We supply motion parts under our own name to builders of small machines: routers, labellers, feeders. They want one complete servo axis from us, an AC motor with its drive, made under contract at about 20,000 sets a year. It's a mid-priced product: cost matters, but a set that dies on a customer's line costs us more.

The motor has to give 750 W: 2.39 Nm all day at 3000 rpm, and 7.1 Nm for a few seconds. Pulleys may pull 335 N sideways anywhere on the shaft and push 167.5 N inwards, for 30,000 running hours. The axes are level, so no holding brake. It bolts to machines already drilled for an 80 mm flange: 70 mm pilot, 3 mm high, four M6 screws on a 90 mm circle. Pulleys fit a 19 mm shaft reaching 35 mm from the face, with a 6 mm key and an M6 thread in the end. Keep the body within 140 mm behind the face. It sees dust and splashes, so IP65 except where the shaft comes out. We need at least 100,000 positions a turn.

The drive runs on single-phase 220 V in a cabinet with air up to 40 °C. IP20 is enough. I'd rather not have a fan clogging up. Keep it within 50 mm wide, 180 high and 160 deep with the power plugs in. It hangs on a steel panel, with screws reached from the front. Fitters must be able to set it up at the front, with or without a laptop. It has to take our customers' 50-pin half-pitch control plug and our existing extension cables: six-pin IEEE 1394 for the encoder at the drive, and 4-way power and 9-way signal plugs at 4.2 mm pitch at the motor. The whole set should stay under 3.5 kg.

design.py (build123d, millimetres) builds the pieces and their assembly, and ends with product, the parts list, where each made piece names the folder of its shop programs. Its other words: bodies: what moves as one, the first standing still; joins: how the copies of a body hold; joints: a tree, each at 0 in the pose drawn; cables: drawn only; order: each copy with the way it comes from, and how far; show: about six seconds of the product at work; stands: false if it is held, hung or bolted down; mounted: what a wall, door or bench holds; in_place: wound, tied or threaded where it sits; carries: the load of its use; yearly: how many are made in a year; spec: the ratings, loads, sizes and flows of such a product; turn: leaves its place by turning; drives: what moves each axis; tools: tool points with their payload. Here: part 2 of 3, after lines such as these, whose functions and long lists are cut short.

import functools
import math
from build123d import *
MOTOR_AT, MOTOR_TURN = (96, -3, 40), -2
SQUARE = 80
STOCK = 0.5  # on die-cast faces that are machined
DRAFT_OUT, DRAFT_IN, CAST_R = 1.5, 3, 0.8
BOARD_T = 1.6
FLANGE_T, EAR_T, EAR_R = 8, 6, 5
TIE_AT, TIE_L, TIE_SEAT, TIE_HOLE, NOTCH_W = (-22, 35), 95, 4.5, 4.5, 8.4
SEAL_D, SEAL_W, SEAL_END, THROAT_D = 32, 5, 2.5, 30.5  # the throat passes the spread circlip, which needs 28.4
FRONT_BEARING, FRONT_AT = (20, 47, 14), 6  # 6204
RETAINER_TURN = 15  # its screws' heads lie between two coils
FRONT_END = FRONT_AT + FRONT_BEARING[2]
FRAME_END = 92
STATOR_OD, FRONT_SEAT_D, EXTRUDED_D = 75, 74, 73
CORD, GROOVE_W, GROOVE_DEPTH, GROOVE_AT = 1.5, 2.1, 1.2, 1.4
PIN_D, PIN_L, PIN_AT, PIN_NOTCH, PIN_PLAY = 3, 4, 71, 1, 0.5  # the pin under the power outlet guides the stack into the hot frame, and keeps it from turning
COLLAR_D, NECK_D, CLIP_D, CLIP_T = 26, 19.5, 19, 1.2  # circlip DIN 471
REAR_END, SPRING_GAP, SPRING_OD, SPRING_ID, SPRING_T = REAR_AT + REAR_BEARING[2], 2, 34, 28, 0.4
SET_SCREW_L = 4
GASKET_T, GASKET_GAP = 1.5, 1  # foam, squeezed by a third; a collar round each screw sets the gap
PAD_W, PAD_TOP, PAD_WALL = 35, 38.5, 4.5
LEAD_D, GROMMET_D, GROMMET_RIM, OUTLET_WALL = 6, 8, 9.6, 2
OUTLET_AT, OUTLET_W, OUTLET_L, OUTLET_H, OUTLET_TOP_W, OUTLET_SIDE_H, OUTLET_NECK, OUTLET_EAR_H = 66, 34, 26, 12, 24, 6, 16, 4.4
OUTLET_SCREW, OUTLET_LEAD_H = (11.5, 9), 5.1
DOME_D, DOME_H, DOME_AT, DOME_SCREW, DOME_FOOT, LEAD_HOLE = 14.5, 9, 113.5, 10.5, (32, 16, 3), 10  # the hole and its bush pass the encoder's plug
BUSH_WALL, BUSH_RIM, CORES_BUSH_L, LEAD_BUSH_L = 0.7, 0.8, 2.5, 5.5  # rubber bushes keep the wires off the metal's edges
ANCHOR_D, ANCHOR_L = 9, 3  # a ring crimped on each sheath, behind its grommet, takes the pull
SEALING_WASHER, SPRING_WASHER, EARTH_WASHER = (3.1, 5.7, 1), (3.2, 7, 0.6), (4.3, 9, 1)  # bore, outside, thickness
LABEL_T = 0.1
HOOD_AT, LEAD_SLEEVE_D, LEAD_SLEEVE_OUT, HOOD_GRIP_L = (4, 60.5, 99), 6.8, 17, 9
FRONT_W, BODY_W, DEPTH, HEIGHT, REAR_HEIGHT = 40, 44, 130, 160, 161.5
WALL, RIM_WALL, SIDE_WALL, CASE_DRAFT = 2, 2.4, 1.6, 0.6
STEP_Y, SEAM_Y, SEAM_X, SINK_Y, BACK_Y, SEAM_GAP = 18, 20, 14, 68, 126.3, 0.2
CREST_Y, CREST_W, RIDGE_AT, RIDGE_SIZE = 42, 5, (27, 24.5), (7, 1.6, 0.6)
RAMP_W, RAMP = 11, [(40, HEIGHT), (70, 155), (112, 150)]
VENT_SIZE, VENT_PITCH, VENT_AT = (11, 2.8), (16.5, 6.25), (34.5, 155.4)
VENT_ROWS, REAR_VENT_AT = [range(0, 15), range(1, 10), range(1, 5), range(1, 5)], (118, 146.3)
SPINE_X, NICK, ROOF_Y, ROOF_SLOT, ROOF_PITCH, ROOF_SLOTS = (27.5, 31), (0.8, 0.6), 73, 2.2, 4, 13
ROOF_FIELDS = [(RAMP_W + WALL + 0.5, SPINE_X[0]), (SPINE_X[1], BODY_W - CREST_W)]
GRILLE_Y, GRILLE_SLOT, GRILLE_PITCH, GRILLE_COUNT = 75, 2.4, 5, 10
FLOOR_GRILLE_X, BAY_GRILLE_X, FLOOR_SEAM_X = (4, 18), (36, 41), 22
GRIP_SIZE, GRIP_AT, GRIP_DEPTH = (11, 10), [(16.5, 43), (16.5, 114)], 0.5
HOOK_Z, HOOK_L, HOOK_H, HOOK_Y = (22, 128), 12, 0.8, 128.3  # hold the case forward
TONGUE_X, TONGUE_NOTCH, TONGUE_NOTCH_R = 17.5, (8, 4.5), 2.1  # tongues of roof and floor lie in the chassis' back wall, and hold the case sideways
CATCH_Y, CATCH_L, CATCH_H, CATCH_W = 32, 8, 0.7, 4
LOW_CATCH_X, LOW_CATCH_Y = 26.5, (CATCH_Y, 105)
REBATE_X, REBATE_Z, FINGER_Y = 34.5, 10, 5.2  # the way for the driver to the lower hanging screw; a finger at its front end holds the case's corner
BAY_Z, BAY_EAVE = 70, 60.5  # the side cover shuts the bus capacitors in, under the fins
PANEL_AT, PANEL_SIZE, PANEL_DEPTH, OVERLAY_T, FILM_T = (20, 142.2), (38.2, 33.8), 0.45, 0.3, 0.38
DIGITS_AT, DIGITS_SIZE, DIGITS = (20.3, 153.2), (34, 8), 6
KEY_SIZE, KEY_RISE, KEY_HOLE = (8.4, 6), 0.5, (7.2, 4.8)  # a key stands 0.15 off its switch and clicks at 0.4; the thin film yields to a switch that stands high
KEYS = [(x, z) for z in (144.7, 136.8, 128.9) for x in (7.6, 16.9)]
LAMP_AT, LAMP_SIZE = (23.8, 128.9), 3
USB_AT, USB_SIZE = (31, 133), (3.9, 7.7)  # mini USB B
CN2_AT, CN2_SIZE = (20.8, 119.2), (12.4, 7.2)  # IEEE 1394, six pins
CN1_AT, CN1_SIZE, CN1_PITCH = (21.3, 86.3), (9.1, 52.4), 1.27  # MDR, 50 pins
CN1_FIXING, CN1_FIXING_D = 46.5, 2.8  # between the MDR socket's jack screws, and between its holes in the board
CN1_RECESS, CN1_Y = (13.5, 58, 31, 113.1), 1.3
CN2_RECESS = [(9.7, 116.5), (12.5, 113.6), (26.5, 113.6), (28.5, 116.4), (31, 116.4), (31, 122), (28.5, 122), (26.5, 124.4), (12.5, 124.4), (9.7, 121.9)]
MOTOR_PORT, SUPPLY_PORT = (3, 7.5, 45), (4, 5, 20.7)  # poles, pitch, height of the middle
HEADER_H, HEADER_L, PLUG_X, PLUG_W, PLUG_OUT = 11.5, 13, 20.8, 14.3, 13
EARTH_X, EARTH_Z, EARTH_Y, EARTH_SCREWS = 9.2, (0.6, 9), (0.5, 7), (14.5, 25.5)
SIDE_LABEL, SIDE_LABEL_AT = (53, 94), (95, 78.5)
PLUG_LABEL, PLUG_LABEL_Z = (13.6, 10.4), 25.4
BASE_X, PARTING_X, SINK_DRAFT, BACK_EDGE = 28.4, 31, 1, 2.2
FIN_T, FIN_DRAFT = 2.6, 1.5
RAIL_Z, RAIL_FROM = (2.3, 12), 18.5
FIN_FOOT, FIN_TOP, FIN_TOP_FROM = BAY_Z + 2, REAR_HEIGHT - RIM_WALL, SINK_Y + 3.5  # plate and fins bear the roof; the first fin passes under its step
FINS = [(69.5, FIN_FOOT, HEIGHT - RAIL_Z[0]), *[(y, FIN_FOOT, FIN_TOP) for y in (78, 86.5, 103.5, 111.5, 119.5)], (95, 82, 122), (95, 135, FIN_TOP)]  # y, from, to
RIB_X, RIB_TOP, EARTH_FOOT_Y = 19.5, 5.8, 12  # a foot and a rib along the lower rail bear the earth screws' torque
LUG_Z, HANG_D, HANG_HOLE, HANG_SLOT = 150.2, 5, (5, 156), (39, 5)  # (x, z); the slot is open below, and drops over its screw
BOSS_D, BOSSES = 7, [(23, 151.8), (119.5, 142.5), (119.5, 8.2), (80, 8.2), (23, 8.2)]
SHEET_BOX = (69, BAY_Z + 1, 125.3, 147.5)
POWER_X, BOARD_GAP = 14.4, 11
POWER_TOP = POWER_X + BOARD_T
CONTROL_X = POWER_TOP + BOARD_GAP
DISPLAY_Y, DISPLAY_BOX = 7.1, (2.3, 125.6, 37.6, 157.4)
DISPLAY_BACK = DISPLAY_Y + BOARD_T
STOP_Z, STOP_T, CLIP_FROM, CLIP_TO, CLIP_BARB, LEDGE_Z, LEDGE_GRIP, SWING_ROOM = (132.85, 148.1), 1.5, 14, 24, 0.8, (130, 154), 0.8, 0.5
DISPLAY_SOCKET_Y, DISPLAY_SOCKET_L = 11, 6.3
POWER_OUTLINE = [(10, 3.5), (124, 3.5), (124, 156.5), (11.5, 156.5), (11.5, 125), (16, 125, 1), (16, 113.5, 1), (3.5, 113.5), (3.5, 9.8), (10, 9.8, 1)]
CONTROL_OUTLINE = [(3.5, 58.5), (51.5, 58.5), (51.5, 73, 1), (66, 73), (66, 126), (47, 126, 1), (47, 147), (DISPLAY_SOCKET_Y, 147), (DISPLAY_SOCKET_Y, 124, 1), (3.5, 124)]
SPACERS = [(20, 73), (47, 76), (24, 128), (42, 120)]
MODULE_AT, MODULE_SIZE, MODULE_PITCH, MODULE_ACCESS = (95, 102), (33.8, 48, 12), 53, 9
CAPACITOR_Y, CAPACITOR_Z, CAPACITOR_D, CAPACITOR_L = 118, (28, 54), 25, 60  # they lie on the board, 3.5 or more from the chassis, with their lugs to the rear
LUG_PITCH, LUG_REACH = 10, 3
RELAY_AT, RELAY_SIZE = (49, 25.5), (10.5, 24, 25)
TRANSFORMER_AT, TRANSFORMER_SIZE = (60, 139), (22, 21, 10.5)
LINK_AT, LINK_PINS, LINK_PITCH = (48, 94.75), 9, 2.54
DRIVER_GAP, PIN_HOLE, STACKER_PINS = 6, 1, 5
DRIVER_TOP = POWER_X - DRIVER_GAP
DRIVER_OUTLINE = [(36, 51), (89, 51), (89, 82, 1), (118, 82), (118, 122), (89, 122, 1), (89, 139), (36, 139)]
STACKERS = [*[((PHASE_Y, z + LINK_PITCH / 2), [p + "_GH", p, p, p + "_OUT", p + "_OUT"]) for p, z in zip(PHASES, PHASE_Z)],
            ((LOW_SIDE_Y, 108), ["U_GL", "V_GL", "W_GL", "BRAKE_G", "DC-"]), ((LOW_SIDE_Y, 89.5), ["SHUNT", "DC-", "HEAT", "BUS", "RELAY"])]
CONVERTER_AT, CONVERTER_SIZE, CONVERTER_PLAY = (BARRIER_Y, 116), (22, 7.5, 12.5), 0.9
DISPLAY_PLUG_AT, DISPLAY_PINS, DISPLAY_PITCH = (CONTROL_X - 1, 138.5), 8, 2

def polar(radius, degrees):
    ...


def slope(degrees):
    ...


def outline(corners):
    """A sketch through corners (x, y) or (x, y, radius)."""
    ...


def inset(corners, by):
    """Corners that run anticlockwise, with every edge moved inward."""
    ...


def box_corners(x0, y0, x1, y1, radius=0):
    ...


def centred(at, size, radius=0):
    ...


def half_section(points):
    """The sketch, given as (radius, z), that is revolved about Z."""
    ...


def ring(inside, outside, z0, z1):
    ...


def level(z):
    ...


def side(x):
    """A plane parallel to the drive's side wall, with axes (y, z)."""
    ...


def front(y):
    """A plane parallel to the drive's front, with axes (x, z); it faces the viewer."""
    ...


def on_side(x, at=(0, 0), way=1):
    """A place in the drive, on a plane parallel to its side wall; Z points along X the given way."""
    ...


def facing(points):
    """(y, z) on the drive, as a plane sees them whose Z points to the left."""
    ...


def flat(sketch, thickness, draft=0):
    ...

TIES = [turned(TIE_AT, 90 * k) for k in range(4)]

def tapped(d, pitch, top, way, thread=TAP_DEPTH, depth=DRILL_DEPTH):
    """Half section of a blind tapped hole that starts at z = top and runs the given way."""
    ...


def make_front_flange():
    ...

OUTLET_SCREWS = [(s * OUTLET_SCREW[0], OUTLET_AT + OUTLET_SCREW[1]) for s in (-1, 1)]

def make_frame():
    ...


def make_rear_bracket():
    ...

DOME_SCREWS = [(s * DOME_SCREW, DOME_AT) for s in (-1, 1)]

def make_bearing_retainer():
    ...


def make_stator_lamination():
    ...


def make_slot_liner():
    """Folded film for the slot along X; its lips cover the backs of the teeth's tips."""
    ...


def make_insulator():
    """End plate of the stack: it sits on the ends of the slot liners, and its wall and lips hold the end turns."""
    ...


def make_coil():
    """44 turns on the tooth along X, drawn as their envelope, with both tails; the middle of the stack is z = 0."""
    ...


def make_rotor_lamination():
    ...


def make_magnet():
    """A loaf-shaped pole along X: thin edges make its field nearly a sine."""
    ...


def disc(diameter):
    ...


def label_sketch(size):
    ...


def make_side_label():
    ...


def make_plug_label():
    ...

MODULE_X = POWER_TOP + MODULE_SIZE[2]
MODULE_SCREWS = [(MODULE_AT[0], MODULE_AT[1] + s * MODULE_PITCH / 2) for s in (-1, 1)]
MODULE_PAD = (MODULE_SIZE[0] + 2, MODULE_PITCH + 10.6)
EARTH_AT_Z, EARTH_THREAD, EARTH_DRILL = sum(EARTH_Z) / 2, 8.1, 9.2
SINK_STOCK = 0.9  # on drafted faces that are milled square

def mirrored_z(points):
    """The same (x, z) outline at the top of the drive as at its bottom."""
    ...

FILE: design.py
@functools.cache
def sink_casting():
    low, high, back = *RAIL_Z, DEPTH + SINK_STOCK
    edge, bay_end = SINK_Y + SEAM_GAP, BACK_Y + 0.5
    plate = [(EARTH_Y[1] - 1, low), (back, low), (back, FIN_TOP), (FIN_TOP_FROM, FIN_TOP), (FIN_TOP_FROM, HEIGHT - low), (RAIL_FROM, HEIGHT - low, 2), (RAIL_FROM, HEIGHT - high, 2), (edge, HEIGHT - high, 1),
             (edge, BAY_Z, 1), (bay_end, BAY_Z, 3), (bay_end, high, 3), (RAIL_FROM, high, 2), (RAIL_FROM - 4, EARTH_Z[1]), (EARTH_Y[1] - 1, EARTH_Z[1])]
    wall = side(PARTING_X) * outline(box_corners(BACK_Y, 0, back, REAR_HEIGHT))
    with BuildPart() as sink:
        # back wall, with the hanging lug and the rebates for the case's hooks
        extrude(wall, -PARTING_X, taper=SINK_DRAFT)
        extrude(front(DEPTH + 2) * outline([(-1, -1), (BACK_EDGE, -1), (BACK_EDGE, LUG_Z), (-1, LUG_Z + 0.1)]), 8, mode=Mode.SUBTRACT)
        for z in HOOK_Z:
            rebate = outline(box_corners(HOOK_Y - 0.1, z - HOOK_L / 2 - 1, back + 2, z + HOOK_L / 2 + 1))
            extrude(side(BACK_EDGE) * rebate, HOOK_H + 0.4, taper=DRAFT_IN, mode=Mode.SUBTRACT)
        extrude(wall, BODY_W - PARTING_X, taper=SINK_DRAFT)
        # base plate with two rails and the capacitors' bay, the earth block with its foot and rib, the module's pad and the board's bosses
        loft([side(PARTING_X) * outline(plate), side(BASE_X) * outline(inset(plate, (PARTING_X - BASE_X) * slope(DRAFT_OUT)))])
        extrude(side(PARTING_X) * outline(box_corners(EARTH_Y[0] - SINK_STOCK + 0.2, EARTH_Z[0], EARTH_Y[1], EARTH_Z[1])), EARTH_X - PARTING_X, taper=SINK_DRAFT)
        extrude(side(PARTING_X) * outline(box_corners(EARTH_Y[1] - 1, EARTH_Z[0], EARTH_FOOT_Y, EARTH_Z[1])), RIB_X - PARTING_X, taper=SINK_DRAFT)
        extrude(side(PARTING_X) * outline(box_corners(EARTH_FOOT_Y - 1, low, BACK_Y + 1, RIB_TOP)), RIB_X - PARTING_X, taper=DRAFT_OUT)
        extrude(side(BASE_X) * outline(centred(MODULE_AT, MODULE_PAD, 3)), MODULE_X - STOCK - BASE_X, taper=5)
        with BuildSketch(side(BASE_X)):
            with Locations(*BOSSES):
                Circle(BOSS_D / 2)
        extrude(amount=POWER_TOP - STOCK - BASE_X, taper=DRAFT_OUT)
        # fins, the bosses of the module's screws, and the catches of the side cover
        for y, foot, top in FINS:
            extrude(side(PARTING_X) * outline(box_corners(y - FIN_T / 2, foot, y + FIN_T / 2, top)), BODY_W - PARTING_X, taper=FIN_DRAFT)
        with BuildSketch(side(PARTING_X)):
            with Locations(*MODULE_SCREWS):
                Circle(BOSS_D / 2 + 0.2)
        extrude(amount=5, taper=DRAFT_IN)
        tip = WALL - CATCH_H
        barb = [(PARTING_X, low + 3), (PARTING_X, tip), (PARTING_X + 0.6, tip + 0.05), (PARTING_X + CATCH_W, low), (PARTING_X + CATCH_W, low + 2.8)]
        extrude(front(CATCH_Y) * outline(mirrored_z(barb)), CATCH_L / 2, both=True)
        barb = [(LOW_CATCH_X, low + 1), (LOW_CATCH_X, tip), (LOW_CATCH_X + 0.6, tip + 0.05), (PARTING_X, low), (PARTING_X, low + 1)]
        for y in LOW_CATCH_Y:
            extrude(front(y) * outline(barb), CATCH_L / 2, both=True)
    return sink.part


def make_heat_sink():
    with BuildPart() as sink:
        add(sink_casting())
        extrude(front(DEPTH) * outline(box_corners(-1, -1, BODY_W + 1, REAR_HEIGHT + 1)), -2, mode=Mode.SUBTRACT)
        extrude(front(EARTH_Y[0]) * outline(box_corners(0, 0, BODY_W, EARTH_Z[1] + 1)), 2, mode=Mode.SUBTRACT)
        extrude(side(MODULE_X) * outline(centred(MODULE_AT, MODULE_PAD)), -1, mode=Mode.SUBTRACT)
        for y, z in BOSSES:
            top = Plane((POWER_TOP, y, z), z_dir=(1, 0, 0))
            extrude(top * disc(BOSS_D + 1), -1, mode=Mode.SUBTRACT)
            revolve(top * tapped(3, 0.5, 0, 1), Axis(top.origin, top.z_dir), mode=Mode.SUBTRACT)
        with BuildSketch(side(MODULE_X)):
            with Locations(*MODULE_SCREWS):
                Circle(2)
        extrude(amount=10, mode=Mode.SUBTRACT)
        for x in EARTH_SCREWS:
            mouth = Plane((x, EARTH_Y[0], EARTH_AT_Z), z_dir=(0, 1, 0))
            revolve(mouth * tapped(4, 0.7, 0, 1, EARTH_THREAD, EARTH_DRILL), Axis(mouth.origin, mouth.z_dir), mode=Mode.SUBTRACT)
        with BuildSketch(front(DEPTH)):
            with Locations(HANG_HOLE):
                Circle(HANG_D / 2)
            with Locations((HANG_SLOT[0], 0)):
                SlotCenterToCenter(2 * HANG_SLOT[1], HANG_D, rotation=90)
            with Locations((TONGUE_X, 0), (TONGUE_X, REAR_HEIGHT)):
                RectangleRounded(TONGUE_NOTCH[0], 2 * TONGUE_NOTCH[1], TONGUE_NOTCH_R)
        extrude(amount=DEPTH - BACK_Y + 0.5, mode=Mode.SUBTRACT)
    return sink.part


def header_length(port):
    return port[0] * port[1] + 1.5


def ramp(drop):
    """The way for the driver to the upper hanging hole, seen from the side."""
    return outline([(RAMP[0][0] - 30, HEIGHT + 5 - drop), *[(y, z - drop) for y, z in RAMP[1:]], (DEPTH + 12, RAMP[-1][1] - drop), (DEPTH + 12, HEIGHT + 5 - drop)])


@functools.cache
def case_room():
    """The inside of the case: it opens toward +X with draft."""
    reach = BODY_W - WALL
    t = RIM_WALL - reach * slope(CASE_DRAFT)
    mouth = [(t, t), (DEPTH + 10, t), (DEPTH + 10, REAR_HEIGHT - t), (SINK_Y + t, REAR_HEIGHT - t), (SINK_Y + t, HEIGHT - t), (t, HEIGHT - t)]
    with BuildPart() as room:
        add(on_side(BODY_W, way=-1) * flat(outline(facing(mouth[::-1])), reach, CASE_DRAFT))
        add(on_side(WALL) * flat(ramp(WALL), RAMP_W, CASE_DRAFT), mode=Mode.SUBTRACT)
    return room.part


def display_seat():
    """What the case holds the display board by."""
    left, bottom = DISPLAY_BOX[:2]
    reach, under = CLIP_TO - WALL, bottom - 0.05
    with BuildPart() as seat:
        for z in STOP_Z:
            loft([side(x) * outline(box_corners(WALL - 0.5, z - t / 2, DISPLAY_Y, z + t / 2)) for x, t in ((WALL, STOP_T), (CLIP_TO, STOP_T - 2 * reach * slope(0.5)))], ruled=True)
        catch = DISPLAY_BACK - 0.15  # the draft brings it to the board's back
        clip = [(WALL - 0.7, under - STOP_T), (catch + 2.4, under - STOP_T), (catch + 2.4, under - 0.4), (catch + 0.5, bottom + CLIP_BARB), (catch, bottom + CLIP_BARB), (catch, under), (WALL - 0.7, under)]
        extrude(side(WALL) * outline(clip), reach, taper=0.5)
        ledge = [(WALL, DISPLAY_BACK), (left, DISPLAY_BACK), (left + LEDGE_GRIP, DISPLAY_BACK + 0.15), (left + LEDGE_GRIP, DISPLAY_BACK + 1.4), (WALL, DISPLAY_BACK + 1.6)]
        extrude(level(LEDGE_Z[0]) * outline(ledge), LEDGE_Z[1] - LEDGE_Z[0])
    return seat.part


def swing_window(at, size, play, radius=0):
    """A window under the overlay, with room at its right for the display board to swing in."""
    return outline(centred((at[0] + SWING_ROOM / 2, at[1]), (size[0] + play + SWING_ROOM, size[1] + play), radius))


def grille(across, first, slot, pitch, count):
    """Slots that lie across the drive, one behind the other."""
    with BuildSketch() as slots:
        with Locations(*[(sum(across) / 2, first + k * pitch) for k in range(count)]):
            RectangleRounded(across[1] - across[0], slot, 0.5)
    return slots.sketch


def make_case():
    half, tip = TONGUE_NOTCH[0] / 2 - SEAM_GAP, DEPTH - 0.3
    tongue = [(TONGUE_X + half, BACK_Y), (TONGUE_X + half, tip - 0.8), (TONGUE_X + half - 0.8, tip), (TONGUE_X - half + 0.8, tip), (TONGUE_X - half, tip - 0.8), (TONGUE_X - half, BACK_Y)]
    with BuildPart() as case:
        extrude(side(0) * outline([(0, 0, 0.6), (DEPTH, 0), (DEPTH, REAR_HEIGHT), (SINK_Y, REAR_HEIGHT), (SINK_Y, HEIGHT), (0, HEIGHT, 0.5)]), BODY_W)
        plan = [(0, 0, 0.6), (FRONT_W, 0), (FRONT_W, SEAM_Y), (SEAM_X, SEAM_Y), (SEAM_X, SINK_Y), (BODY_W, SINK_Y), (BODY_W, BACK_Y), *tongue, (WALL, BACK_Y), (WALL, DEPTH), (0, DEPTH)]
        extrude(outline(plan), REAR_HEIGHT, mode=Mode.INTERSECT)
        extrude(side(-1) * ramp(0), RAMP_W + 0.8, mode=Mode.SUBTRACT)
        add(case_room(), mode=Mode.SUBTRACT)
        # the floor passes the earth block; the side cover closes the rest, and its steps keep the case from sliding forward
        beside, behind, stem = EARTH_X - 0.3, EARTH_Y[1] + 0.4, REBATE_X - SIDE_WALL - SEAM_GAP
        opening = [(beside, RIM_WALL), (PARTING_X, RIM_WALL), (PARTING_X, behind), (REBATE_X, behind), (REBATE_X, FINGER_Y + SEAM_GAP), (stem, FINGER_Y + SEAM_GAP), (stem, RIM_WALL - SEAM_GAP), (BODY_W, RIM_WALL - SEAM_GAP),
                   (BODY_W, DEPTH), (FLOOR_SEAM_X, DEPTH), (FLOOR_SEAM_X, SINK_Y), (SEAM_X, SINK_Y), (SEAM_X, SEAM_Y), (beside, SEAM_Y)]
        extrude(outline(opening), RIM_WALL, mode=Mode.SUBTRACT)
        hook = [(WALL - 0.5, HOOK_Y), (BACK_EDGE + HOOK_H, HOOK_Y), (BACK_EDGE + HOOK_H, HOOK_Y + 0.4), (WALL, DEPTH), (WALL - 0.5, DEPTH)]
        for z in HOOK_Z:
            extrude(level(z) * outline(hook), HOOK_L / 2, both=True)
        # vents and finger grips in the left wall, grilles on top and underneath
        with BuildSketch(side(0)):
            with Locations(*[(VENT_AT[0] + column * VENT_PITCH[0], VENT_AT[1] - row * VENT_PITCH[1]) for column, rows in enumerate(VENT_ROWS) for row in rows], REAR_VENT_AT):
                RectangleRounded(*VENT_SIZE, 0.5)
        extrude(amount=WALL, mode=Mode.SUBTRACT)
        with BuildSketch(side(0)):
            with Locations(*GRIP_AT):
                RectangleRounded(*GRIP_SIZE, 1)
        extrude(amount=GRIP_DEPTH, taper=10, mode=Mode.SUBTRACT)
        for field in ROOF_FIELDS:
            extrude(level(REAR_HEIGHT) * grille(field, ROOF_Y, ROOF_SLOT, ROOF_PITCH, ROOF_SLOTS), -RIM_WALL, mode=Mode.SUBTRACT)
        with BuildSketch(level(HEIGHT)):
            with Locations(*[(x, SINK_Y) for x in SPINE_X]):
                Rectangle(NICK[0], 2 * NICK[1])
        extrude(amount=REAR_HEIGHT - HEIGHT, mode=Mode.SUBTRACT)
        extrude(grille(FLOOR_GRILLE_X, GRILLE_Y, GRILLE_SLOT, GRILLE_PITCH, GRILLE_COUNT), RIM_WALL + 0.1, mode=Mode.SUBTRACT)
        # front: the overlay's seat, the recesses round the sockets, and the windows
        extrude(front(0) * outline(centred(PANEL_AT, (PANEL_SIZE[0] + 0.3, PANEL_SIZE[1] + 0.3), 0.3)), -PANEL_DEPTH, mode=Mode.SUBTRACT)
        extrude(front(0) * outline(CN2_RECESS), -1, taper=35, mode=Mode.SUBTRACT)
        cn1 = centred(CN1_AT, (CN1_SIZE[0] + 0.6, CN1_SIZE[1] + 0.6))
        loft([front(0) * outline(box_corners(*CN1_RECESS)), front(CN1_Y) * outline(cn1)], ruled=True, mode=Mode.SUBTRACT)
        with BuildSketch(front(0)):
            add(outline(cn1))
            add(outline(firewire(CN2_AT, 1)))
            add(swing_window(DIGITS_AT, DIGITS_SIZE, 0.3))
            add(swing_window(USB_AT, USB_SIZE, 0.8, 0.5))
            add(swing_window(LAMP_AT, (LAMP_SIZE, LAMP_SIZE), 0.3))
            add(outline(box_corners(POWER_TOP - 0.3, EARTH_Z[1], POWER_TOP + HEADER_H + 0.3, MOTOR_PORT[2] + header_length(MOTOR_PORT) / 2 + 0.3)))
            with Locations(*KEYS):
                RectangleRounded(*KEY_HOLE, 1)
        extrude(amount=-RIM_WALL, mode=Mode.SUBTRACT)
        extrude(front(0) * outline(box_corners(EARTH_X - 0.3, -2, PARTING_X + 0.4, EARTH_Z[1] + 0.4)), -EARTH_Y[1] - 0.4, taper=1, mode=Mode.SUBTRACT)
        add(display_seat())
    return case.part


SIDE_INSIDE, SIDE_END, BAY_EDGE, RISER_INSIDE = BODY_W - SIDE_WALL, SINK_Y - SEAM_GAP, PARTING_X + SEAM_GAP, REBATE_X - SIDE_WALL
FLOOR_EDGE = EARTH_X - 0.3 + SEAM_GAP
# Sections of the side cover, as (x, z)
LIP = [(x, WALL - 0.1 + (x - SEAM_X) * slope(0.7)) for x in (FLOOR_EDGE, RISER_INSIDE, BODY_W)]  # the inside of its floor, and of its roof
STEP = [(RISER_INSIDE, REBATE_Z + SIDE_WALL - 0.1), (BODY_W, REBATE_Z + SIDE_WALL + 0.05)]  # the inside of the rebate
BAY_ROOF = [(BODY_W, BAY_EAVE), (BODY_W - (BAY_Z + SIDE_WALL - BAY_EAVE), BAY_Z + SIDE_WALL), (BAY_EDGE, BAY_Z + SIDE_WALL)]
BAY_CEILING = [(x - SIDE_WALL * a, z - SIDE_WALL * b) for (x, z), (a, b) in zip(BAY_ROOF, ((1, slope(22.5)), (slope(22.5), 1), (0, 1)))]
GABLE_BACK = [(BAY_EDGE, SIDE_END + 0.2), (SIDE_INSIDE, SIDE_END)]  # (x, y): the wall that closes the cover over the bay leans, for draft


def make_side_cover():
    edge, rear = SEAM_X + SEAM_GAP, BACK_Y - SEAM_GAP
    shoulder = [(FRONT_W + SEAM_GAP, STEP_Y - 2), (BODY_W, STEP_Y)]
    face = [(FRONT_W, RIM_WALL), (FRONT_W, STEP_Y - 2), *shoulder]
    with BuildPart() as cover:
        wall = [*face, (BODY_W, SIDE_END), (SIDE_INSIDE, SIDE_END), (SIDE_INSIDE, STEP_Y + 1), (FRONT_W - SIDE_WALL, STEP_Y - 1), (FRONT_W - SIDE_WALL, RIM_WALL)]
        extrude(level(REBATE_Z) * outline(wall), HEIGHT - RIM_WALL + 0.2 - REBATE_Z)
        # roof
        with BuildPart():
            extrude(front(0) * outline(mirrored_z([(FLOOR_EDGE, 0), (BODY_W, 0), LIP[2], LIP[0]])), -DEPTH)
            extrude(outline([(edge, SEAM_Y + SEAM_GAP), (FRONT_W + SEAM_GAP, SEAM_Y + SEAM_GAP), *shoulder, (BODY_W, SIDE_END), (edge, SIDE_END)]), HEIGHT, mode=Mode.INTERSECT)
        extrude(level(HEIGHT) * outline(box_corners(BODY_W - CREST_W, CREST_Y, BODY_W, SIDE_END)), REAR_HEIGHT - HEIGHT, taper=2)
        extrude(level(HEIGHT) * outline(centred(RIDGE_AT, RIDGE_SIZE[:2], 0.5)), RIDGE_SIZE[2], taper=10)
        # floor and rebate, with the notch behind the finger
        nose, seam = EARTH_FOOT_Y + 0.4, FLOOR_SEAM_X + SEAM_GAP
        with BuildPart():
            extrude(front(0) * outline([(FLOOR_EDGE, 0), (REBATE_X - 0.1, 0), (REBATE_X + 0.1, REBATE_Z), (BODY_W, REBATE_Z), *STEP[::-1], LIP[1], LIP[0]]), -DEPTH)
            plan = [(FLOOR_EDGE, nose), (RISER_INSIDE, nose), (RISER_INSIDE, RIM_WALL), *face, (BODY_W, rear), (seam, rear), (seam, SIDE_END), (edge, SIDE_END), (edge, SEAM_Y - SEAM_GAP), (FLOOR_EDGE, SEAM_Y - SEAM_GAP)]
            extrude(outline(plan), HEIGHT, mode=Mode.INTERSECT)
        extrude(outline(box_corners(PARTING_X, FINGER_Y, BODY_W, EARTH_Y[1] + 0.6)), RIM_WALL, mode=Mode.SUBTRACT)
        # the bay's wall, sloping roof and gable, and its air inlet
        extrude(front(SIDE_END) * outline([(SIDE_INSIDE, REBATE_Z), (BODY_W, REBATE_Z), *BAY_ROOF, *BAY_CEILING[::-1]]), SIDE_END - rear)
        with BuildPart():
            extrude(front(0) * outline([(BODY_W, BAY_EAVE), (BODY_W, FIN_FOOT + 1.2), (BAY_EDGE, FIN_FOOT + 1), *BAY_CEILING[::-1]]), -DEPTH)
            extrude(outline([*[(x, y - SIDE_WALL) for x, y in GABLE_BACK], *GABLE_BACK[::-1]]), HEIGHT, mode=Mode.INTERSECT)
        extrude(level(REBATE_Z) * grille(BAY_GRILLE_X, GRILLE_Y - GRILLE_PITCH, GRILLE_SLOT, GRILLE_PITCH, GRILLE_COUNT), WALL, mode=Mode.SUBTRACT)
        # windows for the catches
        for x, y, z in ((PARTING_X, CATCH_Y, HEIGHT - RIM_WALL), *[(LOW_CATCH_X, y, 0) for y in LOW_CATCH_Y]):
            window = box_corners(x - 0.1, y - CATCH_L / 2 - 0.6, x + CATCH_W + 2, y + CATCH_L / 2 + 0.6, 0.3)
            extrude(level(z) * outline(window), RIM_WALL, mode=Mode.SUBTRACT)
    return cover.part


WINDOWS = [(DIGITS_AT, DIGITS_SIZE, 1.2), (USB_AT, (USB_SIZE[0] + 1, USB_SIZE[1] + 1), 1), (LAMP_AT, (LAMP_SIZE, LAMP_SIZE), 0.6)]
KEY_TOP = (KEY_SIZE[0] - 2 * KEY_RISE, KEY_SIZE[1] - 2 * KEY_RISE, 1)


def key_pillows(z):
    """The six embossed keys, rising from z with walls at 45 degrees."""
    with BuildPart() as pillows:
        with BuildSketch(level(z)):
            with Locations(*KEYS):
                RectangleRounded(*KEY_SIZE, KEY_TOP[2] + KEY_RISE)
        extrude(amount=KEY_RISE, taper=45)
    return pillows.part


def make_overlay():
    with BuildPart() as overlay:
        extrude(outline(centred(PANEL_AT, PANEL_SIZE)), OVERLAY_T)
        add(key_pillows(OVERLAY_T))
        add(key_pillows(0), mode=Mode.SUBTRACT)
        for window in WINDOWS:
            extrude(outline(centred(*window)), OVERLAY_T, mode=Mode.SUBTRACT)
    return overlay.part


def make_display_filter():
    return flat(label_sketch(DIGITS_SIZE), FILM_T)


def insulating_sketch():
    with BuildSketch() as sheet:
        (y0, z0, y1, z1), (y, z) = SHEET_BOX, (v - BOSS_D / 2 - 1 for v in BOSSES[1])
        add(outline([(y0, z0, 2), (y1, z0, 2), (y1, z, 1), (y, z, 2), (y, z1, 2), (y0, z1, 2)]))
        add(outline(centred((MODULE_AT[0], MODULE_AT[1] - 5), (MODULE_PAD[0] + 1, MODULE_PAD[1] + 11), 3)), mode=Mode.SUBTRACT)
    return sheet.sketch


def make_insulating_sheet():
    return flat(insulating_sketch(), FILM_T)


# ============================================================ DRIVE: BOARDS
CAPACITOR_PINS = [(CAPACITOR_Y + LUG_REACH, z + s * LUG_PITCH / 2) for z in CAPACITOR_Z for s in (-1, 1)]
CN1_PINS_Y = 8.6
CN1_LEGS = [(CN1_PINS_Y, CN1_AT[1] + s * CN1_FIXING / 2) for s in (-1, 1)]
USB_LEGS = [(USB_AT[0], USB_AT[1] + dz) for dz in (-3.65, 3.65)]
LINK_HOLES = [(LINK_AT[0] + s * LINK_PITCH / 2, LINK_AT[1] + (k - (LINK_PINS - 1) / 2) * LINK_PITCH) for k in range(LINK_PINS) for s in (-1, 1)]
CONVERTER_WINDOW = centred(CONVERTER_AT, [size + 2 * CONVERTER_PLAY for size in CONVERTER_SIZE[:2]], 1)


def make_power_board():
    with BuildPart() as board:
        with BuildSketch():
            add(outline(POWER_OUTLINE))
            with Locations(*BOSSES, *SPACERS):
                Circle(1.6, mode=Mode.SUBTRACT)
            with Locations(*MODULE_SCREWS):
                Circle(MODULE_ACCESS / 2, mode=Mode.SUBTRACT)
            with Locations(*CAPACITOR_PINS):
                Circle(1, mode=Mode.SUBTRACT)
            with Locations(*LINK_HOLES):
                Circle(PIN_HOLE / 2, mode=Mode.SUBTRACT)
            add(outline(CONVERTER_WINDOW), mode=Mode.SUBTRACT)
        extrude(amount=BOARD_T)
    return board.part


def make_driver_board():
    """Its parts face the power board, and its tongue passes between the module's screws."""
    with BuildPart() as board:
        with BuildSketch():
            add(outline(DRIVER_OUTLINE))
            with Locations(*LINK_HOLES):
                Circle(PIN_HOLE / 2, mode=Mode.SUBTRACT)
        extrude(amount=BOARD_T)
    return board.part


def make_control_board():
    """Its parts face the power board."""
    with BuildPart() as board:
        with BuildSketch():
            add(outline(facing(CONTROL_OUTLINE)))
            with Locations(*facing(SPACERS)):
                Circle(1.6, mode=Mode.SUBTRACT)
            with Locations(*facing(CN1_LEGS)):
                Circle(CN1_FIXING_D / 2, mode=Mode.SUBTRACT)
        extrude(amount=BOARD_T)
    return board.part


def display_corners():
    """The board's lower edge is relieved where the case's clip is too near its root to spring."""
    left, bottom = DISPLAY_BOX[:2]
    relief = bottom + CLIP_BARB + 0.1
    return [(left, relief, 0.6), (CLIP_FROM - 1, relief), (CLIP_FROM, bottom), *box_corners(*DISPLAY_BOX, 0.6)[1:]]


def make_display_board():
    with BuildPart() as board:
        with BuildSketch():
            add(outline(display_corners()))
            with Locations(*USB_LEGS):
                Circle(1, mode=Mode.SUBTRACT)
        extrude(amount=BOARD_T)
    return board.part


# ============================================================ BOUGHT PARTS
@functools.cache
def socket_screw(d, length):
    head, key = {3: (5.5, 2.5), 4: (7, 3)}[d]
    with BuildPart() as screw:
        revolve(half_section([(0, -length), (0.39 * d, -length), (d / 2, 0.12 * d - length), (d / 2, 0), (head / 2, 0), (head / 2, 0.9 * d), (0.45 * head, d), (0, d)]), Axis.Z)
        with BuildSketch(level(d)):
            RegularPolygon(key / 2, 6, major_radius=False)
        extrude(amount=-0.55 * d, mode=Mode.SUBTRACT)
    return screw.part


@functools.cache
def pan_screw(d, length):
    head, high = {2: (4, 1.6), 2.5: (5, 2.1), 3: (5.6, 2.4), 4: (8, 3.1)}[d]
    with BuildPart() as screw:
        revolve(half_section([(0, -length), (0.39 * d, -length), (d / 2, 0.12 * d - length), (d / 2, 0), (head / 2, 0), (head / 2, 0.45 * high), (0.3 * head, high), (0, high)]), Axis.Z)
        with BuildSketch(level(high)):
            Rectangle(0.55 * head, 0.12 * head)
            Rectangle(0.12 * head, 0.55 * head)
        extrude(amount=-0.6 * high, mode=Mode.SUBTRACT)
    return screw.part


def make_set_screw():
    with BuildPart() as screw:
        revolve(half_section([(0, -SET_SCREW_L), (1.15, -SET_SCREW_L), (1.5, 0.35 - SET_SCREW_L), (1.5, 0), (0, 0)]), Axis.Z)
        with BuildSketch():
            RegularPolygon(0.75, 6, major_radius=False)
        extrude(amount=-1.5, mode=Mode.SUBTRACT)
    return screw.part


def revolved(sketch):
    with BuildPart() as piece:
        revolve(sketch, Axis.Z)
    return piece.part


def race_diameter(size):
    return size[0] + 0.32 * (size[1] - size[0])


def ball_track(size, play=0):
    """The ring that the balls sweep, in section."""
    with BuildSketch(Plane.XZ) as track:
        with Locations(((size[0] + size[1]) / 4, size[2] / 2)):
            Circle(0.148 * (size[1] - size[0]) + play)
    return track.sketch


def inner_ring(size):
    with BuildPart() as inner:
        revolve(ring(size[0], race_diameter(size), 0, size[2]), Axis.Z)
        revolve(ball_track(size, 0.01), Axis.Z, mode=Mode.SUBTRACT)
    return inner.part

def outer_ring(size):
    """The outer ring with the balls and both seals."""
    r, seal, lip, w = size[1] / 2, size[1] / 2 - 0.13 * (size[1] - size[0]), race_diameter(size) / 2 + 0.3, size[2]
    with BuildPart() as outer:
        revolve(half_section([(lip, 0.3), (seal, 0.3), (seal, 0), (r, 0, 0.6), (r, w, 0.6), (seal, w), (seal, w - 0.3), (lip, w - 0.3)]), Axis.Z)
        revolve(ball_track(size), Axis.Z)
    return outer.part


@functools.cache
def o_ring(bore):
    with BuildPart() as cord:
        Torus((bore + CORD) / 2, CORD / 2)
    return cord.part


def make_shaft_seal():
    r, lip = SEAL_D / 2 + 0.1, FRONT_BEARING[0] / 2 - 0.1
    return revolved(half_section([(r, 0), (r, SEAL_W), (r - 1.2, SEAL_W), (r - 1.2, 1.2), (lip + 1.6, 1.2), (lip + 1.8, SEAL_W - 0.8), (lip + 0.7, SEAL_W - 0.8), (lip, SEAL_W - 1.6), (lip + 0.6, 1.5), (lip + 0.4, 0)]))


def make_circlip():
    with BuildPart() as clip:
        with BuildSketch():
            with Locations((0, -0.5)):
                Circle(CLIP_D / 2 + 2.1)
            with Locations((-2.6, CLIP_D / 2 + 1.7), (2.6, CLIP_D / 2 + 1.7)):
                Circle(2)
                Circle(1, mode=Mode.SUBTRACT)
            Circle(CLIP_D / 2, mode=Mode.SUBTRACT)
            with Locations((0, CLIP_D / 2)):
                Rectangle(1.6, 10, mode=Mode.SUBTRACT)
        extrude(amount=CLIP_T)
    return clip.part


def make_wave_spring():
    """Three waves with a gap, drawn 0.2 higher than its seat, so that it presses."""
    swing = (SPRING_GAP + 0.2 - SPRING_T) / 2
    with BuildPart() as spring:
        for angle in range(10, 351, 10):
            with BuildSketch(Plane((0, 0, 0), (*polar(1, angle), 0), (*polar(1, angle - 90), 0))):
                with Locations(((SPRING_OD + SPRING_ID) / 4, SPRING_GAP / 2 + swing * polar(1, 3 * angle)[1])):
                    Rectangle((SPRING_OD - SPRING_ID) / 2, SPRING_T)
        loft(ruled=True)
    return spring.part


def make_grommet():
    bore, neck, rim = LEAD_D / 2 - 0.15, GROMMET_D / 2 + 0.1, GROMMET_RIM / 2
    return revolved(half_section([(bore, -OUTLET_WALL - 1), (rim, -OUTLET_WALL - 1, 0.4), (rim, -OUTLET_WALL), (neck, -OUTLET_WALL), (neck, 0), (rim, 0), (rim, 1), (neck - 0.3, 4), (bore, 4)]))


def bush(hole, length):
    bore, neck, rim = hole / 2 - BUSH_WALL, hole / 2 + 0.15, hole / 2 + BUSH_RIM
    return revolved(half_section([(bore, -length), (neck - 0.4, -length), (neck, 0.6 - length), (neck, 0), (rim, 0), (rim, BUSH_RIM), (bore, BUSH_RIM, 0.5)]))


def washer(size):
    return revolved(ring(size[0], size[1], 0, size[2]))


def make_stator_pin():
    """A slotted spring pin, drawn 0.06 over its hole; its slot lies along the motor's axis."""
    r = PIN_D / 2 + 0.03
    with BuildPart() as pin:
        revolve(half_section([(r - 0.6, 0), (r - 0.2, 0), (r, 0.3), (r, PIN_L - 0.3), (r - 0.2, PIN_L), (r - 0.6, PIN_L)]), Axis.Z)
        extrude(outline(box_corners(-0.15, 0, 0.15, PIN_D)), PIN_L, mode=Mode.SUBTRACT)
    return pin.part


LUG_T = 0.6


def make_earth_lug():
    with BuildPart() as lug:
        with BuildSketch():
            Circle(2.8)
            with Locations((4.5, 0)):
                Rectangle(7, 3)
            Circle(1.6, mode=Mode.SUBTRACT)
        extrude(amount=LUG_T)
        with Locations((6, 0, 1.5)):
            Cylinder(1.5, 4, rotation=(0, 90, 0))
    return lug.part


def block(size, radius=0):
    """A plain part that stands on z = 0."""
    return flat(outline(centred((0, 0), size[:2], radius)), size[2])


HOOD_L, HOOD_H, HOOD_T, HOOD_TAPER_AT, HOOD_TAPER, LEAD_PLUG_L = 23, 18.5, 6.4, 12, 0.6, 20
HOOD_SCREW, HOOD_HEAD_SEAT, HOOD_NUT_SEAT, HOOD_NUT = (4, 6.2), 4.2, 3.9, (4, 1.6)  # seats from the parting; the nut across its flats, and high
POWER_PLUG_W, SIGNAL_PLUG_W, PLUG_COLLAR = 10, 13.5, 1.5


def hood_half():
    """One of the two like shells of the power plug's strain relief, on the +Z side of its lead; it seats one screw's head and the other's nut."""
    neck, shoulder, (x, y) = POWER_PLUG_W / 2 + 1.6, HOOD_L - 4, HOOD_SCREW
    plan = [(0, HOOD_H / 2, 2), (HOOD_TAPER_AT, HOOD_H / 2), (shoulder, neck), (HOOD_L + 3, neck)]
    with BuildPart() as shell:
        extrude(outline([(u, -v, *r) for u, v, *r in plan] + plan[::-1]), HOOD_T)
        low = HOOD_T - HOOD_TAPER
        extrude(front(0) * outline([(HOOD_TAPER_AT, HOOD_T), (shoulder, low), (HOOD_L + 3, low), (HOOD_L + 3, HOOD_T)]), HOOD_H, both=True, mode=Mode.SUBTRACT)
        extrude(side(0) * disc(LEAD_SLEEVE_D - 0.2), HOOD_GRIP_L, mode=Mode.SUBTRACT)
        extrude(outline(box_corners(HOOD_GRIP_L, -POWER_PLUG_W / 2, HOOD_L + 3, POWER_PLUG_W / 2)), POWER_PLUG_W / 2, mode=Mode.SUBTRACT)
        extrude(outline(box_corners(HOOD_L - 3, -neck + 0.8, HOOD_L - 3 + PLUG_COLLAR, neck - 0.8)), POWER_PLUG_W / 2, mode=Mode.SUBTRACT)
        with Locations((x, -y), (x, y)):
            Hole(1.1)
        extrude(level(HOOD_HEAD_SEAT) * Pos(x, y) * disc(4.4), HOOD_T, mode=Mode.SUBTRACT)
        with BuildSketch(level(HOOD_NUT_SEAT)):
            with Locations((x, -y)):
                RegularPolygon(HOOD_NUT[0] / 2 + 0.025, 6, major_radius=False)
        extrude(amount=HOOD_T, mode=Mode.SUBTRACT)
    return shell.part


def make_hood_nut():
    with BuildPart() as nut:
        with BuildSketch():
            RegularPolygon(HOOD_NUT[0] / 2, 6, major_radius=False)
            Circle(1, mode=Mode.SUBTRACT)
        extrude(amount=HOOD_NUT[1])
    return nut.part


def lead_plug(width, ways, ears=False):
    """A square crimp housing along X, with ways x ways contacts at 4.2 pitch, two ears for a hood, and a latch."""
    with BuildPart() as plug:
        extrude(side(0) * outline(centred((0, 0), (width, width), 0.5)), LEAD_PLUG_L)
        extrude(side(0) * outline(centred((0, 0), (width + 1.6 * ears, width - 2))), PLUG_COLLAR)
        with BuildSketch(side(LEAD_PLUG_L)):
            with GridLocations(4.2, 4.2, ways, ways):
                Rectangle(3.4, 3.4)
                Circle(0.6, mode=Mode.SUBTRACT)
        extrude(amount=-8, mode=Mode.SUBTRACT)
        extrude(outline([(10, width / 2 - 0.5), (17, width / 2 - 0.5), (17, width / 2), (10, width / 2 + 1.5)]), 1.5, both=True)
    return plug.part


def make_power_module():
    """EasyPIM 1B: it stands on the board at z = 0, and its copper base and two clamps lie on the heat sink."""
    w, length, h = MODULE_SIZE
    with BuildPart() as module:
        extrude(outline(centred((0, 0), (w - 4, length - 6), 2)), h)
        extrude(level(h - 4) * outline(centred((0, 0), (w, length), 2)), 3.8)
        with BuildSketch(level(h - 1)):
            RectangleRounded(16, MODULE_PITCH + 10, 2)
            with GridLocations(0, MODULE_PITCH, 1, 2):
                Circle(2.25, mode=Mode.SUBTRACT)
        extrude(amount=1)
        with Locations(level(h - 4)):
            with GridLocations(0, MODULE_PITCH, 1, 2):
                Cylinder(4.4, 6, mode=Mode.SUBTRACT)
    return module.part


def make_bus_capacitor():
    """It lies along Z; its two lugs turn down toward -Y, through the board."""
    r = CAPACITOR_D / 2
    with BuildPart() as capacitor:
        revolve(half_section([(0, 0), (r, 0, 1), (r, 3), (r - 0.7, 4), (r, 5), (r, CAPACITOR_L, 1.2), (r - 3, CAPACITOR_L), (r - 3, CAPACITOR_L - 0.3), (0, CAPACITOR_L - 0.3)]), Axis.Z)
        foot = -r - BOARD_T - 1
        lug = outline([(0.4, 0), (-0.4, 0), (-0.4, 0.4 - LUG_REACH), (foot, 0.4 - LUG_REACH), (foot, -0.4 - LUG_REACH), (0.4, -0.4 - LUG_REACH, 0.8)])
        for s in (-1, 1):
            extrude(side(s * LUG_PITCH / 2) * lug, 0.8, both=True)
    return capacitor.part


def make_transformer():
    w, length, h = TRANSFORMER_SIZE
    with BuildPart() as transformer:
        with GridLocations(w - 4, 0, 2, 1):
            Box(4, length, 3, align=(Align.CENTER, Align.CENTER, Align.MIN))
        extrude(level(3) * outline(centred((0, 0), (w - 2, length - 1))), h - 4.5)
        extrude(side(-6) * outline(box_corners(-7.5, 1, 7.5, h, 2.5)), 12)
    return transformer.part


def pin_spots(port):
    return [(k - (port[0] - 1) / 2) * port[1] for k in range(port[0])]


def terminal_header(port):
    """Right-angle header; the plug comes from -Y, and the board lies at x = 0."""
    length = header_length(port)
    with BuildPart() as header:
        extrude(front(0) * outline(box_corners(0, -length / 2, HEADER_H, length / 2)), -HEADER_L)
        with BuildSketch(front(0)):
            add(outline(box_corners(1, 0.7 - length / 2, HEADER_H - 1, length / 2 - 0.7)))
            with Locations(*[(HEADER_H / 2, z) for z in pin_spots(port)]):
                Circle(0.6, mode=Mode.SUBTRACT)
        extrude(amount=-9, mode=Mode.SUBTRACT)
    return header.part


def terminal_plug(port):
    """Spring-cage plug, in its header's frame: a tool slot and a wire entry for each pole."""
    length, left = header_length(port), PLUG_X - PLUG_W / 2 - POWER_TOP
    with BuildPart() as plug:
        extrude(front(-0.7) * outline(box_corners(left, 1.1 - length / 2, left + PLUG_W, length / 2 - 0.9, 0.4)), PLUG_OUT - 0.2)
        extrude(front(-0.7) * outline(box_corners(1.1, 1.1 - length / 2, HEADER_H - 1.1, length / 2 - 0.9)), -9.7)
        face = front(-PLUG_OUT - 0.5)
        with BuildSketch(face):
            with Locations(*[(left + 3, z) for z in pin_spots(port)]):
                Rectangle(2.8, 3)
            with Locations(*[(left + 9, z) for z in pin_spots(port)]):
                RectangleRounded(7, min(4.6, port[1] - 1.4), 0.8)
        extrude(amount=-6, taper=5, mode=Mode.SUBTRACT)
        if port[1] > 6:
            with BuildSketch(face):
                with Locations(*[(left + 8.5, z + port[1] / 2) for z in pin_spots(port)[:-1]]):
                    Rectangle(9, 0.9)
            extrude(amount=-4, mode=Mode.SUBTRACT)
        # the seam of the end cover, and a test hole at each pole
        seam = [(left + 10, -9.5), (left + 10.4, -9.5), (left + 10.4, -4.4), (left + PLUG_W, -4.4), (left + PLUG_W, -4), (left + 10, -4)]
        extrude(level(length / 2 - 0.9) * outline(seam), -0.4, mode=Mode.SUBTRACT)
        with BuildSketch(side(left)):
            with Locations(*[(-5, z) for z in pin_spots(port)]):
                Rectangle(2, 1.6)
        extrude(amount=1, mode=Mode.SUBTRACT)
        with BuildSketch(front(9)):
            with Locations(*[(HEADER_H / 2, z) for z in pin_spots(port)]):
                Circle(0.59)
        extrude(amount=9.2, mode=Mode.SUBTRACT)
    return plug.part


def make_io_socket():
    """MDR 50 right-angle socket; its flange's face is y = 0."""
    w, length = CN1_SIZE
    shell = lambda t: outline([(t - 3.7, t - 18.3, 1), (3.7 - t, t - 17.3, 1), (3.7 - t, 17.3 - t, 1), (t - 3.7, 18.3 - t, 1)])
    with BuildPart() as socket:
        extrude(front(0) * outline(centred((0, 0), CN1_SIZE, 0.4)), -2.2)
        extrude(front(2.2) * outline(box_corners(-w / 2, -length / 2, CONTROL_X - CN1_AT[0], length / 2)), -10)
        extrude(front(0) * shell(0), 5.5)
        extrude(front(-5.5) * shell(0.6), -5, mode=Mode.SUBTRACT)
        with BuildSketch(front(0)):
            with GridLocations(0, 39, 1, 2):
                Rectangle(7.4, 1.2)
        extrude(amount=3.5)
        with BuildSketch(front(0)):
            with GridLocations(0, CN1_FIXING, 1, 2):
                Circle(1.25)
        extrude(amount=-4, mode=Mode.SUBTRACT)
    return socket.part


def make_io_insert():
    """The socket's insulator, with a slot between its two rows of contacts."""
    with BuildPart() as insert:
        extrude(front(-0.5) * outline([(-3.1, -17.6, 1), (3.1, -16.8, 1), (3.1, 16.8, 1), (-3.1, 17.6, 1)]), 4.8)
        with BuildSketch(front(-5.3)):
            Rectangle(2.4, 25 * CN1_PITCH + 0.6)
            with GridLocations(0, CN1_PITCH, 1, 25):
                Rectangle(4.2, 0.6)
        extrude(amount=-4, mode=Mode.SUBTRACT)
    return insert.part


def firewire(at, grow=0):
    w, h = CN2_SIZE[0] / 2 + grow, CN2_SIZE[1] / 2 + grow
    return [(at[0] + x, at[1] + z, 0.5) for x, z in ((-w, -h), (w - 2.4, -h), (w, 2.6 - h), (w, h - 2.6), (w - 2.4, h), (-w, h))]


def make_encoder_socket():
    with BuildPart() as socket:
        extrude(front(0) * outline(firewire((0, 0))), -14.5)
        extrude(front(-1.2) * outline(firewire((0, 0), 0.7)), -1.2, taper=20)
        extrude(front(-1.2) * outline(firewire((0, 0), -0.4)), -9, mode=Mode.SUBTRACT)
    return socket.part


def make_encoder_insert():
    with BuildPart() as insert:
        extrude(front(7.8) * outline(firewire((0, 0), -0.4)), 5.8)
        extrude(front(2) * outline(centred((-0.6, 0), (7.6, 1.6))), 1.8)
    return insert.part


def make_usb_socket():
    """Upright mini USB B; it stands on z = 0."""
    w, h = USB_SIZE[0] / 2, USB_SIZE[1] / 2
    shell = lambda t: outline([(t - w, t - h + 0.6), (-0.3, t - h + 0.6), (0.4, t - h), (w - t, t - h, 0.5), (w - t, h - t, 0.5), (0.4, h - t), (-0.3, h - t - 0.6), (t - w, h - t - 0.6)])
    with BuildPart() as socket:
        extrude(shell(0), DISPLAY_Y + 0.1)
        extrude(level(2) * shell(0.4), DISPLAY_Y, mode=Mode.SUBTRACT)
        extrude(level(2) * outline(centred((-0.3, 0), (1, 5))), DISPLAY_Y - 3)
    return socket.part


DIGITS_H = DISPLAY_Y - PANEL_DEPTH - FILM_T


def make_digits():
    pitch, (w, h) = DIGITS_SIZE[0] / DIGITS - 0.2, (2.9, 2.7)
    bars = [(0, k * h, w - 0.9, 0.6) for k in (-1, 0, 1)] + [(i * w / 2, k * h / 2, 0.6, h - 0.9) for i in (-1, 1) for k in (-1, 1)]
    with BuildPart() as digits:
        add(block((*DIGITS_SIZE, DIGITS_H)))
        with BuildSketch(level(DIGITS_H)):
            for x, y, a, b in bars:
                with GridLocations(pitch, 0, DIGITS, 1):
                    with Locations((x + 0.12 * y, y)):
                        Rectangle(a, b)
        extrude(amount=-0.3, mode=Mode.SUBTRACT)
    return digits.part


def make_key_switch():
    with BuildPart() as switch:
        add(block((4.5, 4.5, 3)))
        Cylinder(1.3, 7, align=(Align.CENTER, Align.CENTER, Align.MIN))
    return switch.part


LINK_SIZE, LINK_BASE = (2 * LINK_PITCH, LINK_PINS * LINK_PITCH), 2.5


def make_link_header():
    """It stands on the power board, and its tails run on through the driver board."""
    tail = 2 * BOARD_T + DRIVER_GAP + 1
    with BuildPart() as header:
        add(block((*LINK_SIZE, LINK_BASE)))
        with BuildSketch(level(-tail)):
            with GridLocations(LINK_PITCH, LINK_PITCH, 2, LINK_PINS):
                Rectangle(0.64, 0.64)
        extrude(amount=tail + LINK_BASE + 6)
    return header.part


def make_stacker():
    """Two strips on a row of pins; they set the gap between two boards."""
    with BuildPart() as stacker:
        for z in (0, DRIVER_GAP - LINK_BASE):
            extrude(level(z) * outline(centred((0, 0), (LINK_PITCH, STACKER_PINS * LINK_PITCH))), LINK_BASE)
        with BuildSketch():
            with GridLocations(0, LINK_PITCH, 1, STACKER_PINS):
                Rectangle(0.64, 0.64)
        extrude(amount=DRIVER_GAP)
    return stacker.part


def make_link_socket():
    with BuildPart() as socket:
        add(block((*LINK_SIZE, BOARD_GAP - LINK_BASE)))
        with BuildSketch(level(2)):
            with GridLocations(LINK_PITCH, LINK_PITCH, 2, LINK_PINS):
                Rectangle(0.7, 0.7)
        extrude(amount=BOARD_GAP, mode=Mode.SUBTRACT)
    return socket.part


def make_display_header():
    """It stands on the display board's back at z = 0."""
    with BuildPart() as header:
        add(block((DISPLAY_PITCH, DISPLAY_PINS * DISPLAY_PITCH, 1.5)))
        with BuildSketch():
            with GridLocations(0, DISPLAY_PITCH, 1, DISPLAY_PINS):
                Rectangle(0.5, 0.5)
        extrude(amount=6)
    return header.part


def make_display_socket():
    """It lies on the control board, with its funnelled mouths at z = 0."""
    with BuildPart() as socket:
        add(block((DISPLAY_PITCH, DISPLAY_PINS * DISPLAY_PITCH, DISPLAY_SOCKET_L)))
        for size, depth, lean in ((1.5, 0.4, 45), (0.6, DISPLAY_SOCKET_L - 1, 0)):
            with BuildSketch():
                with GridLocations(0, DISPLAY_PITCH, 1, DISPLAY_PINS):
                    Rectangle(size, size)
            extrude(amount=depth, taper=lean, mode=Mode.SUBTRACT)
    return socket.part


def make_spacer():
    with BuildPart() as spacer:
        with BuildSketch():
            RegularPolygon(2.75, 6, major_radius=False)
            Circle(1.5, mode=Mode.SUBTRACT)
        extrude(amount=BOARD_GAP)
    return spacer.part


# ============================================================ PLACES
MOTOR = Pos(*MOTOR_AT) * Rot(0, 0, MOTOR_TURN) * Plane((0, 0, 0), (-1, 0, 0), (0, 1, 0)).location
FLIP = Rot(180, 0, 0)


def motor(x=0, y=0, z=0, turn=0):
    """A place on the motor, turned about its axis."""
    return MOTOR * Pos(x, y, z) * Rot(0, 0, turn)


def on_top(x, y, z):
    """A place on top of the motor, with Z up and Y toward the shaft's end."""
    return MOTOR * Plane((x, y, z), (1, 0, 0), (0, 1, 0)).location


def on_front(y, at=(0, 0)):
    return front(y).location * Pos(*at)


def point(x, y, z):
    return list((MOTOR * Pos(x, y, z)).position)


def way(x, y, z):
    return list((MOTOR * Pos(x, y, z)).position - MOTOR.position)


OUTLET_Y, DOME_Y = SQUARE / 2 + GASKET_GAP, PAD_TOP + GASKET_GAP
GASKET_SINK = (GASKET_T - GASKET_GAP) / 2
HOOD = motor(*HOOD_AT)
HOOD_HALVES = [HOOD * FLIP, HOOD]
SIGNAL_PLUG_AT = (48, (SIGNAL_PLUG_W - SQUARE) / 2, 165)
HEADER_Y = 0.5
OUTLET_SEATS = [(x, OUTLET_Y + OUTLET_EAR_H, z) for x, z in OUTLET_SCREWS] + [(x, DOME_Y + DOME_FOOT[2], z) for x, z in DOME_SCREWS]
GROMMETS = [motor(0, OUTLET_Y + OUTLET_LEAD_H, OUTLET_AT + 0.1) * FLIP, on_top(0, DOME_Y + DOME_H, DOME_AT)]

if __name__ == "__main__":
    stator_sheet, rotor_sheet, magnet, coil = make_stator_lamination(), make_rotor_lamination(), make_magnet(), make_coil()
    insulator, grommet, capacitor, switch, spacer = make_insulator(), make_grommet(), make_bus_capacitor(), make_key_switch(), make_spacer()
    liner, stacker, spring_washer = make_slot_liner(), make_stacker(), washer(SPRING_WASHER)
    earth_washer, sealing_washer, anchor = washer(EARTH_WASHER), washer(SEALING_WASHER), washer((LEAD_D - 0.2, ANCHOR_D, ANCHOR_L))
    assembly = Compound(children=[
        Location() * make_heat_sink(),  # Heat sink-1
        Location() * make_case(),  # Case-1
        Location() * make_side_cover(),  # Side cover-1
        on_front(PANEL_DEPTH) * make_overlay(),  # Overlay-1
        on_front(PANEL_DEPTH + FILM_T, DIGITS_AT) * make_display_filter(),  # Display filter-1
        on_side(-LABEL_T, SIDE_LABEL_AT) * make_side_label(),  # Side label-1
        on_side(BASE_X - FILM_T) * make_insulating_sheet(),  # Insulating sheet-1
        on_side(POWER_X) * make_power_board(),  # Power board-1
        on_side(POWER_TOP, MODULE_AT) * make_power_module(),  # Power module-1
        *[on_side(MODULE_X - 1, at, -1) * socket_screw(4, 8) for at in MODULE_SCREWS],  # Module screw
        *[Plane((POWER_TOP + CAPACITOR_D / 2, CAPACITOR_Y, z), (0, 0, -1), (0, -1, 0)).location * capacitor for z in CAPACITOR_Z],  # Bus capacitor
        on_side(POWER_TOP, RELAY_AT) * block(RELAY_SIZE, 0.5),  # Relay-1
        on_side(POWER_TOP, TRANSFORMER_AT) * make_transformer(),  # Transformer-1
        on_side(POWER_TOP, LINK_AT) * make_link_header(),  # Link header-1
        *[on_side(DRIVER_TOP, at) * stacker for at, _ in STACKERS],  # Board stacker
        on_side(DRIVER_TOP - BOARD_T) * make_driver_board(),  # Driver board-1
        on_side(DRIVER_TOP, CONVERTER_AT) * block(CONVERTER_SIZE, 0.5),  # Gate converter-1
        Pos(POWER_TOP, HEADER_Y, MOTOR_PORT[2]) * terminal_header(MOTOR_PORT),  # Motor header-1
        Pos(POWER_TOP, HEADER_Y, SUPPLY_PORT[2]) * terminal_header(SUPPLY_PORT),  # Supply header-1
        Pos(POWER_TOP, HEADER_Y, MOTOR_PORT[2]) * terminal_plug(MOTOR_PORT),  # Motor plug-1
        Pos(POWER_TOP, HEADER_Y, SUPPLY_PORT[2]) * terminal_plug(SUPPLY_PORT),  # Supply plug-1
        on_front(-PLUG_OUT, (PLUG_X, PLUG_LABEL_Z)) * make_plug_label(),  # Plug label-1
        *[on_side(POWER_X, at, -1) * pan_screw(3, 8) for at in BOSSES],  # Board screw
        *[on_side(POWER_TOP, at) * spacer for at in SPACERS],  # Spacer
        *[on_side(x, at, w) * pan_screw(3, 6) for x, w in ((POWER_X, -1), (CONTROL_X + BOARD_T, 1)) for at in SPACERS],  # Spacer screw
        on_side(CONTROL_X + BOARD_T, way=-1) * make_control_board(),  # Control board-1
        on_side(CONTROL_X, LINK_AT, -1) * make_link_socket(),  # Link socket-1
        Pos(CN1_AT[0], CN1_Y, CN1_AT[1]) * make_io_socket(),  # IO socket-1
        Pos(CN1_AT[0], CN1_Y, CN1_AT[1]) * make_io_insert(),  # IO insert-1
        Pos(CN2_AT[0], 0, CN2_AT[1]) * make_encoder_socket(),  # Encoder socket-1
        Pos(CN2_AT[0], 0, CN2_AT[1]) * make_encoder_insert(),  # Encoder insert-1
        on_front(DISPLAY_SOCKET_Y, DISPLAY_PLUG_AT) * FLIP * make_display_socket(),  # Display socket-1
        on_front(DISPLAY_BACK) * make_display_board(),  # Display board-1
        on_front(DISPLAY_BACK, DISPLAY_PLUG_AT) * FLIP * make_display_header(),  # Display header-1
        on_front(DISPLAY_Y, DIGITS_AT) * make_digits(),  # Digits-1
        *[on_front(DISPLAY_Y, at) * switch for at in KEYS],  # Key switch
        on_front(DISPLAY_Y, LAMP_AT) * block((LAMP_SIZE, LAMP_SIZE, DISPLAY_Y - PANEL_DEPTH)),  # Status lamp-1
        on_front(DISPLAY_Y, USB_AT) * make_usb_socket(),  # USB socket-1
        *[on_front(EARTH_Y[0], (x, EARTH_AT_Z)) * earth_washer for x in EARTH_SCREWS],  # Earth washer
        *[on_front(EARTH_Y[0] - EARTH_WASHER[2], (x, EARTH_AT_Z)) * pan_screw(4, 8) for x in EARTH_SCREWS],  # Earth screw
        motor() * make_front_flange(),  # Front flange-1
        motor() * make_frame(),  # Frame-1
        motor() * make_rear_bracket(),  # Rear bracket-1
        *[motor(x, y, TIE_SEAT) * FLIP * socket_screw(4, TIE_L) for x, y in TIES],  # Tie screw
        motor(z=FLANGE_T + GROOVE_AT + GROOVE_W / 2) * o_ring(FRONT_SEAT_D - 2 * CORD),  # Front O-ring-1
        motor(z=FRAME_END - GROOVE_AT - GROOVE_W / 2) * o_ring(STATOR_OD - 2 * CORD),  # Rear O-ring-1
        motor(z=SEAL_END - SEAL_W) * make_shaft_seal(),  # Shaft seal-1
        motor(z=FRONT_AT) * outer_ring(FRONT_BEARING),  # Front bearing outer-1
        motor(z=FRONT_AT) * inner_ring(FRONT_BEARING),  # Front bearing inner-1
        motor(z=FRONT_END, turn=RETAINER_TURN) * make_bearing_retainer(),  # Bearing retainer-1
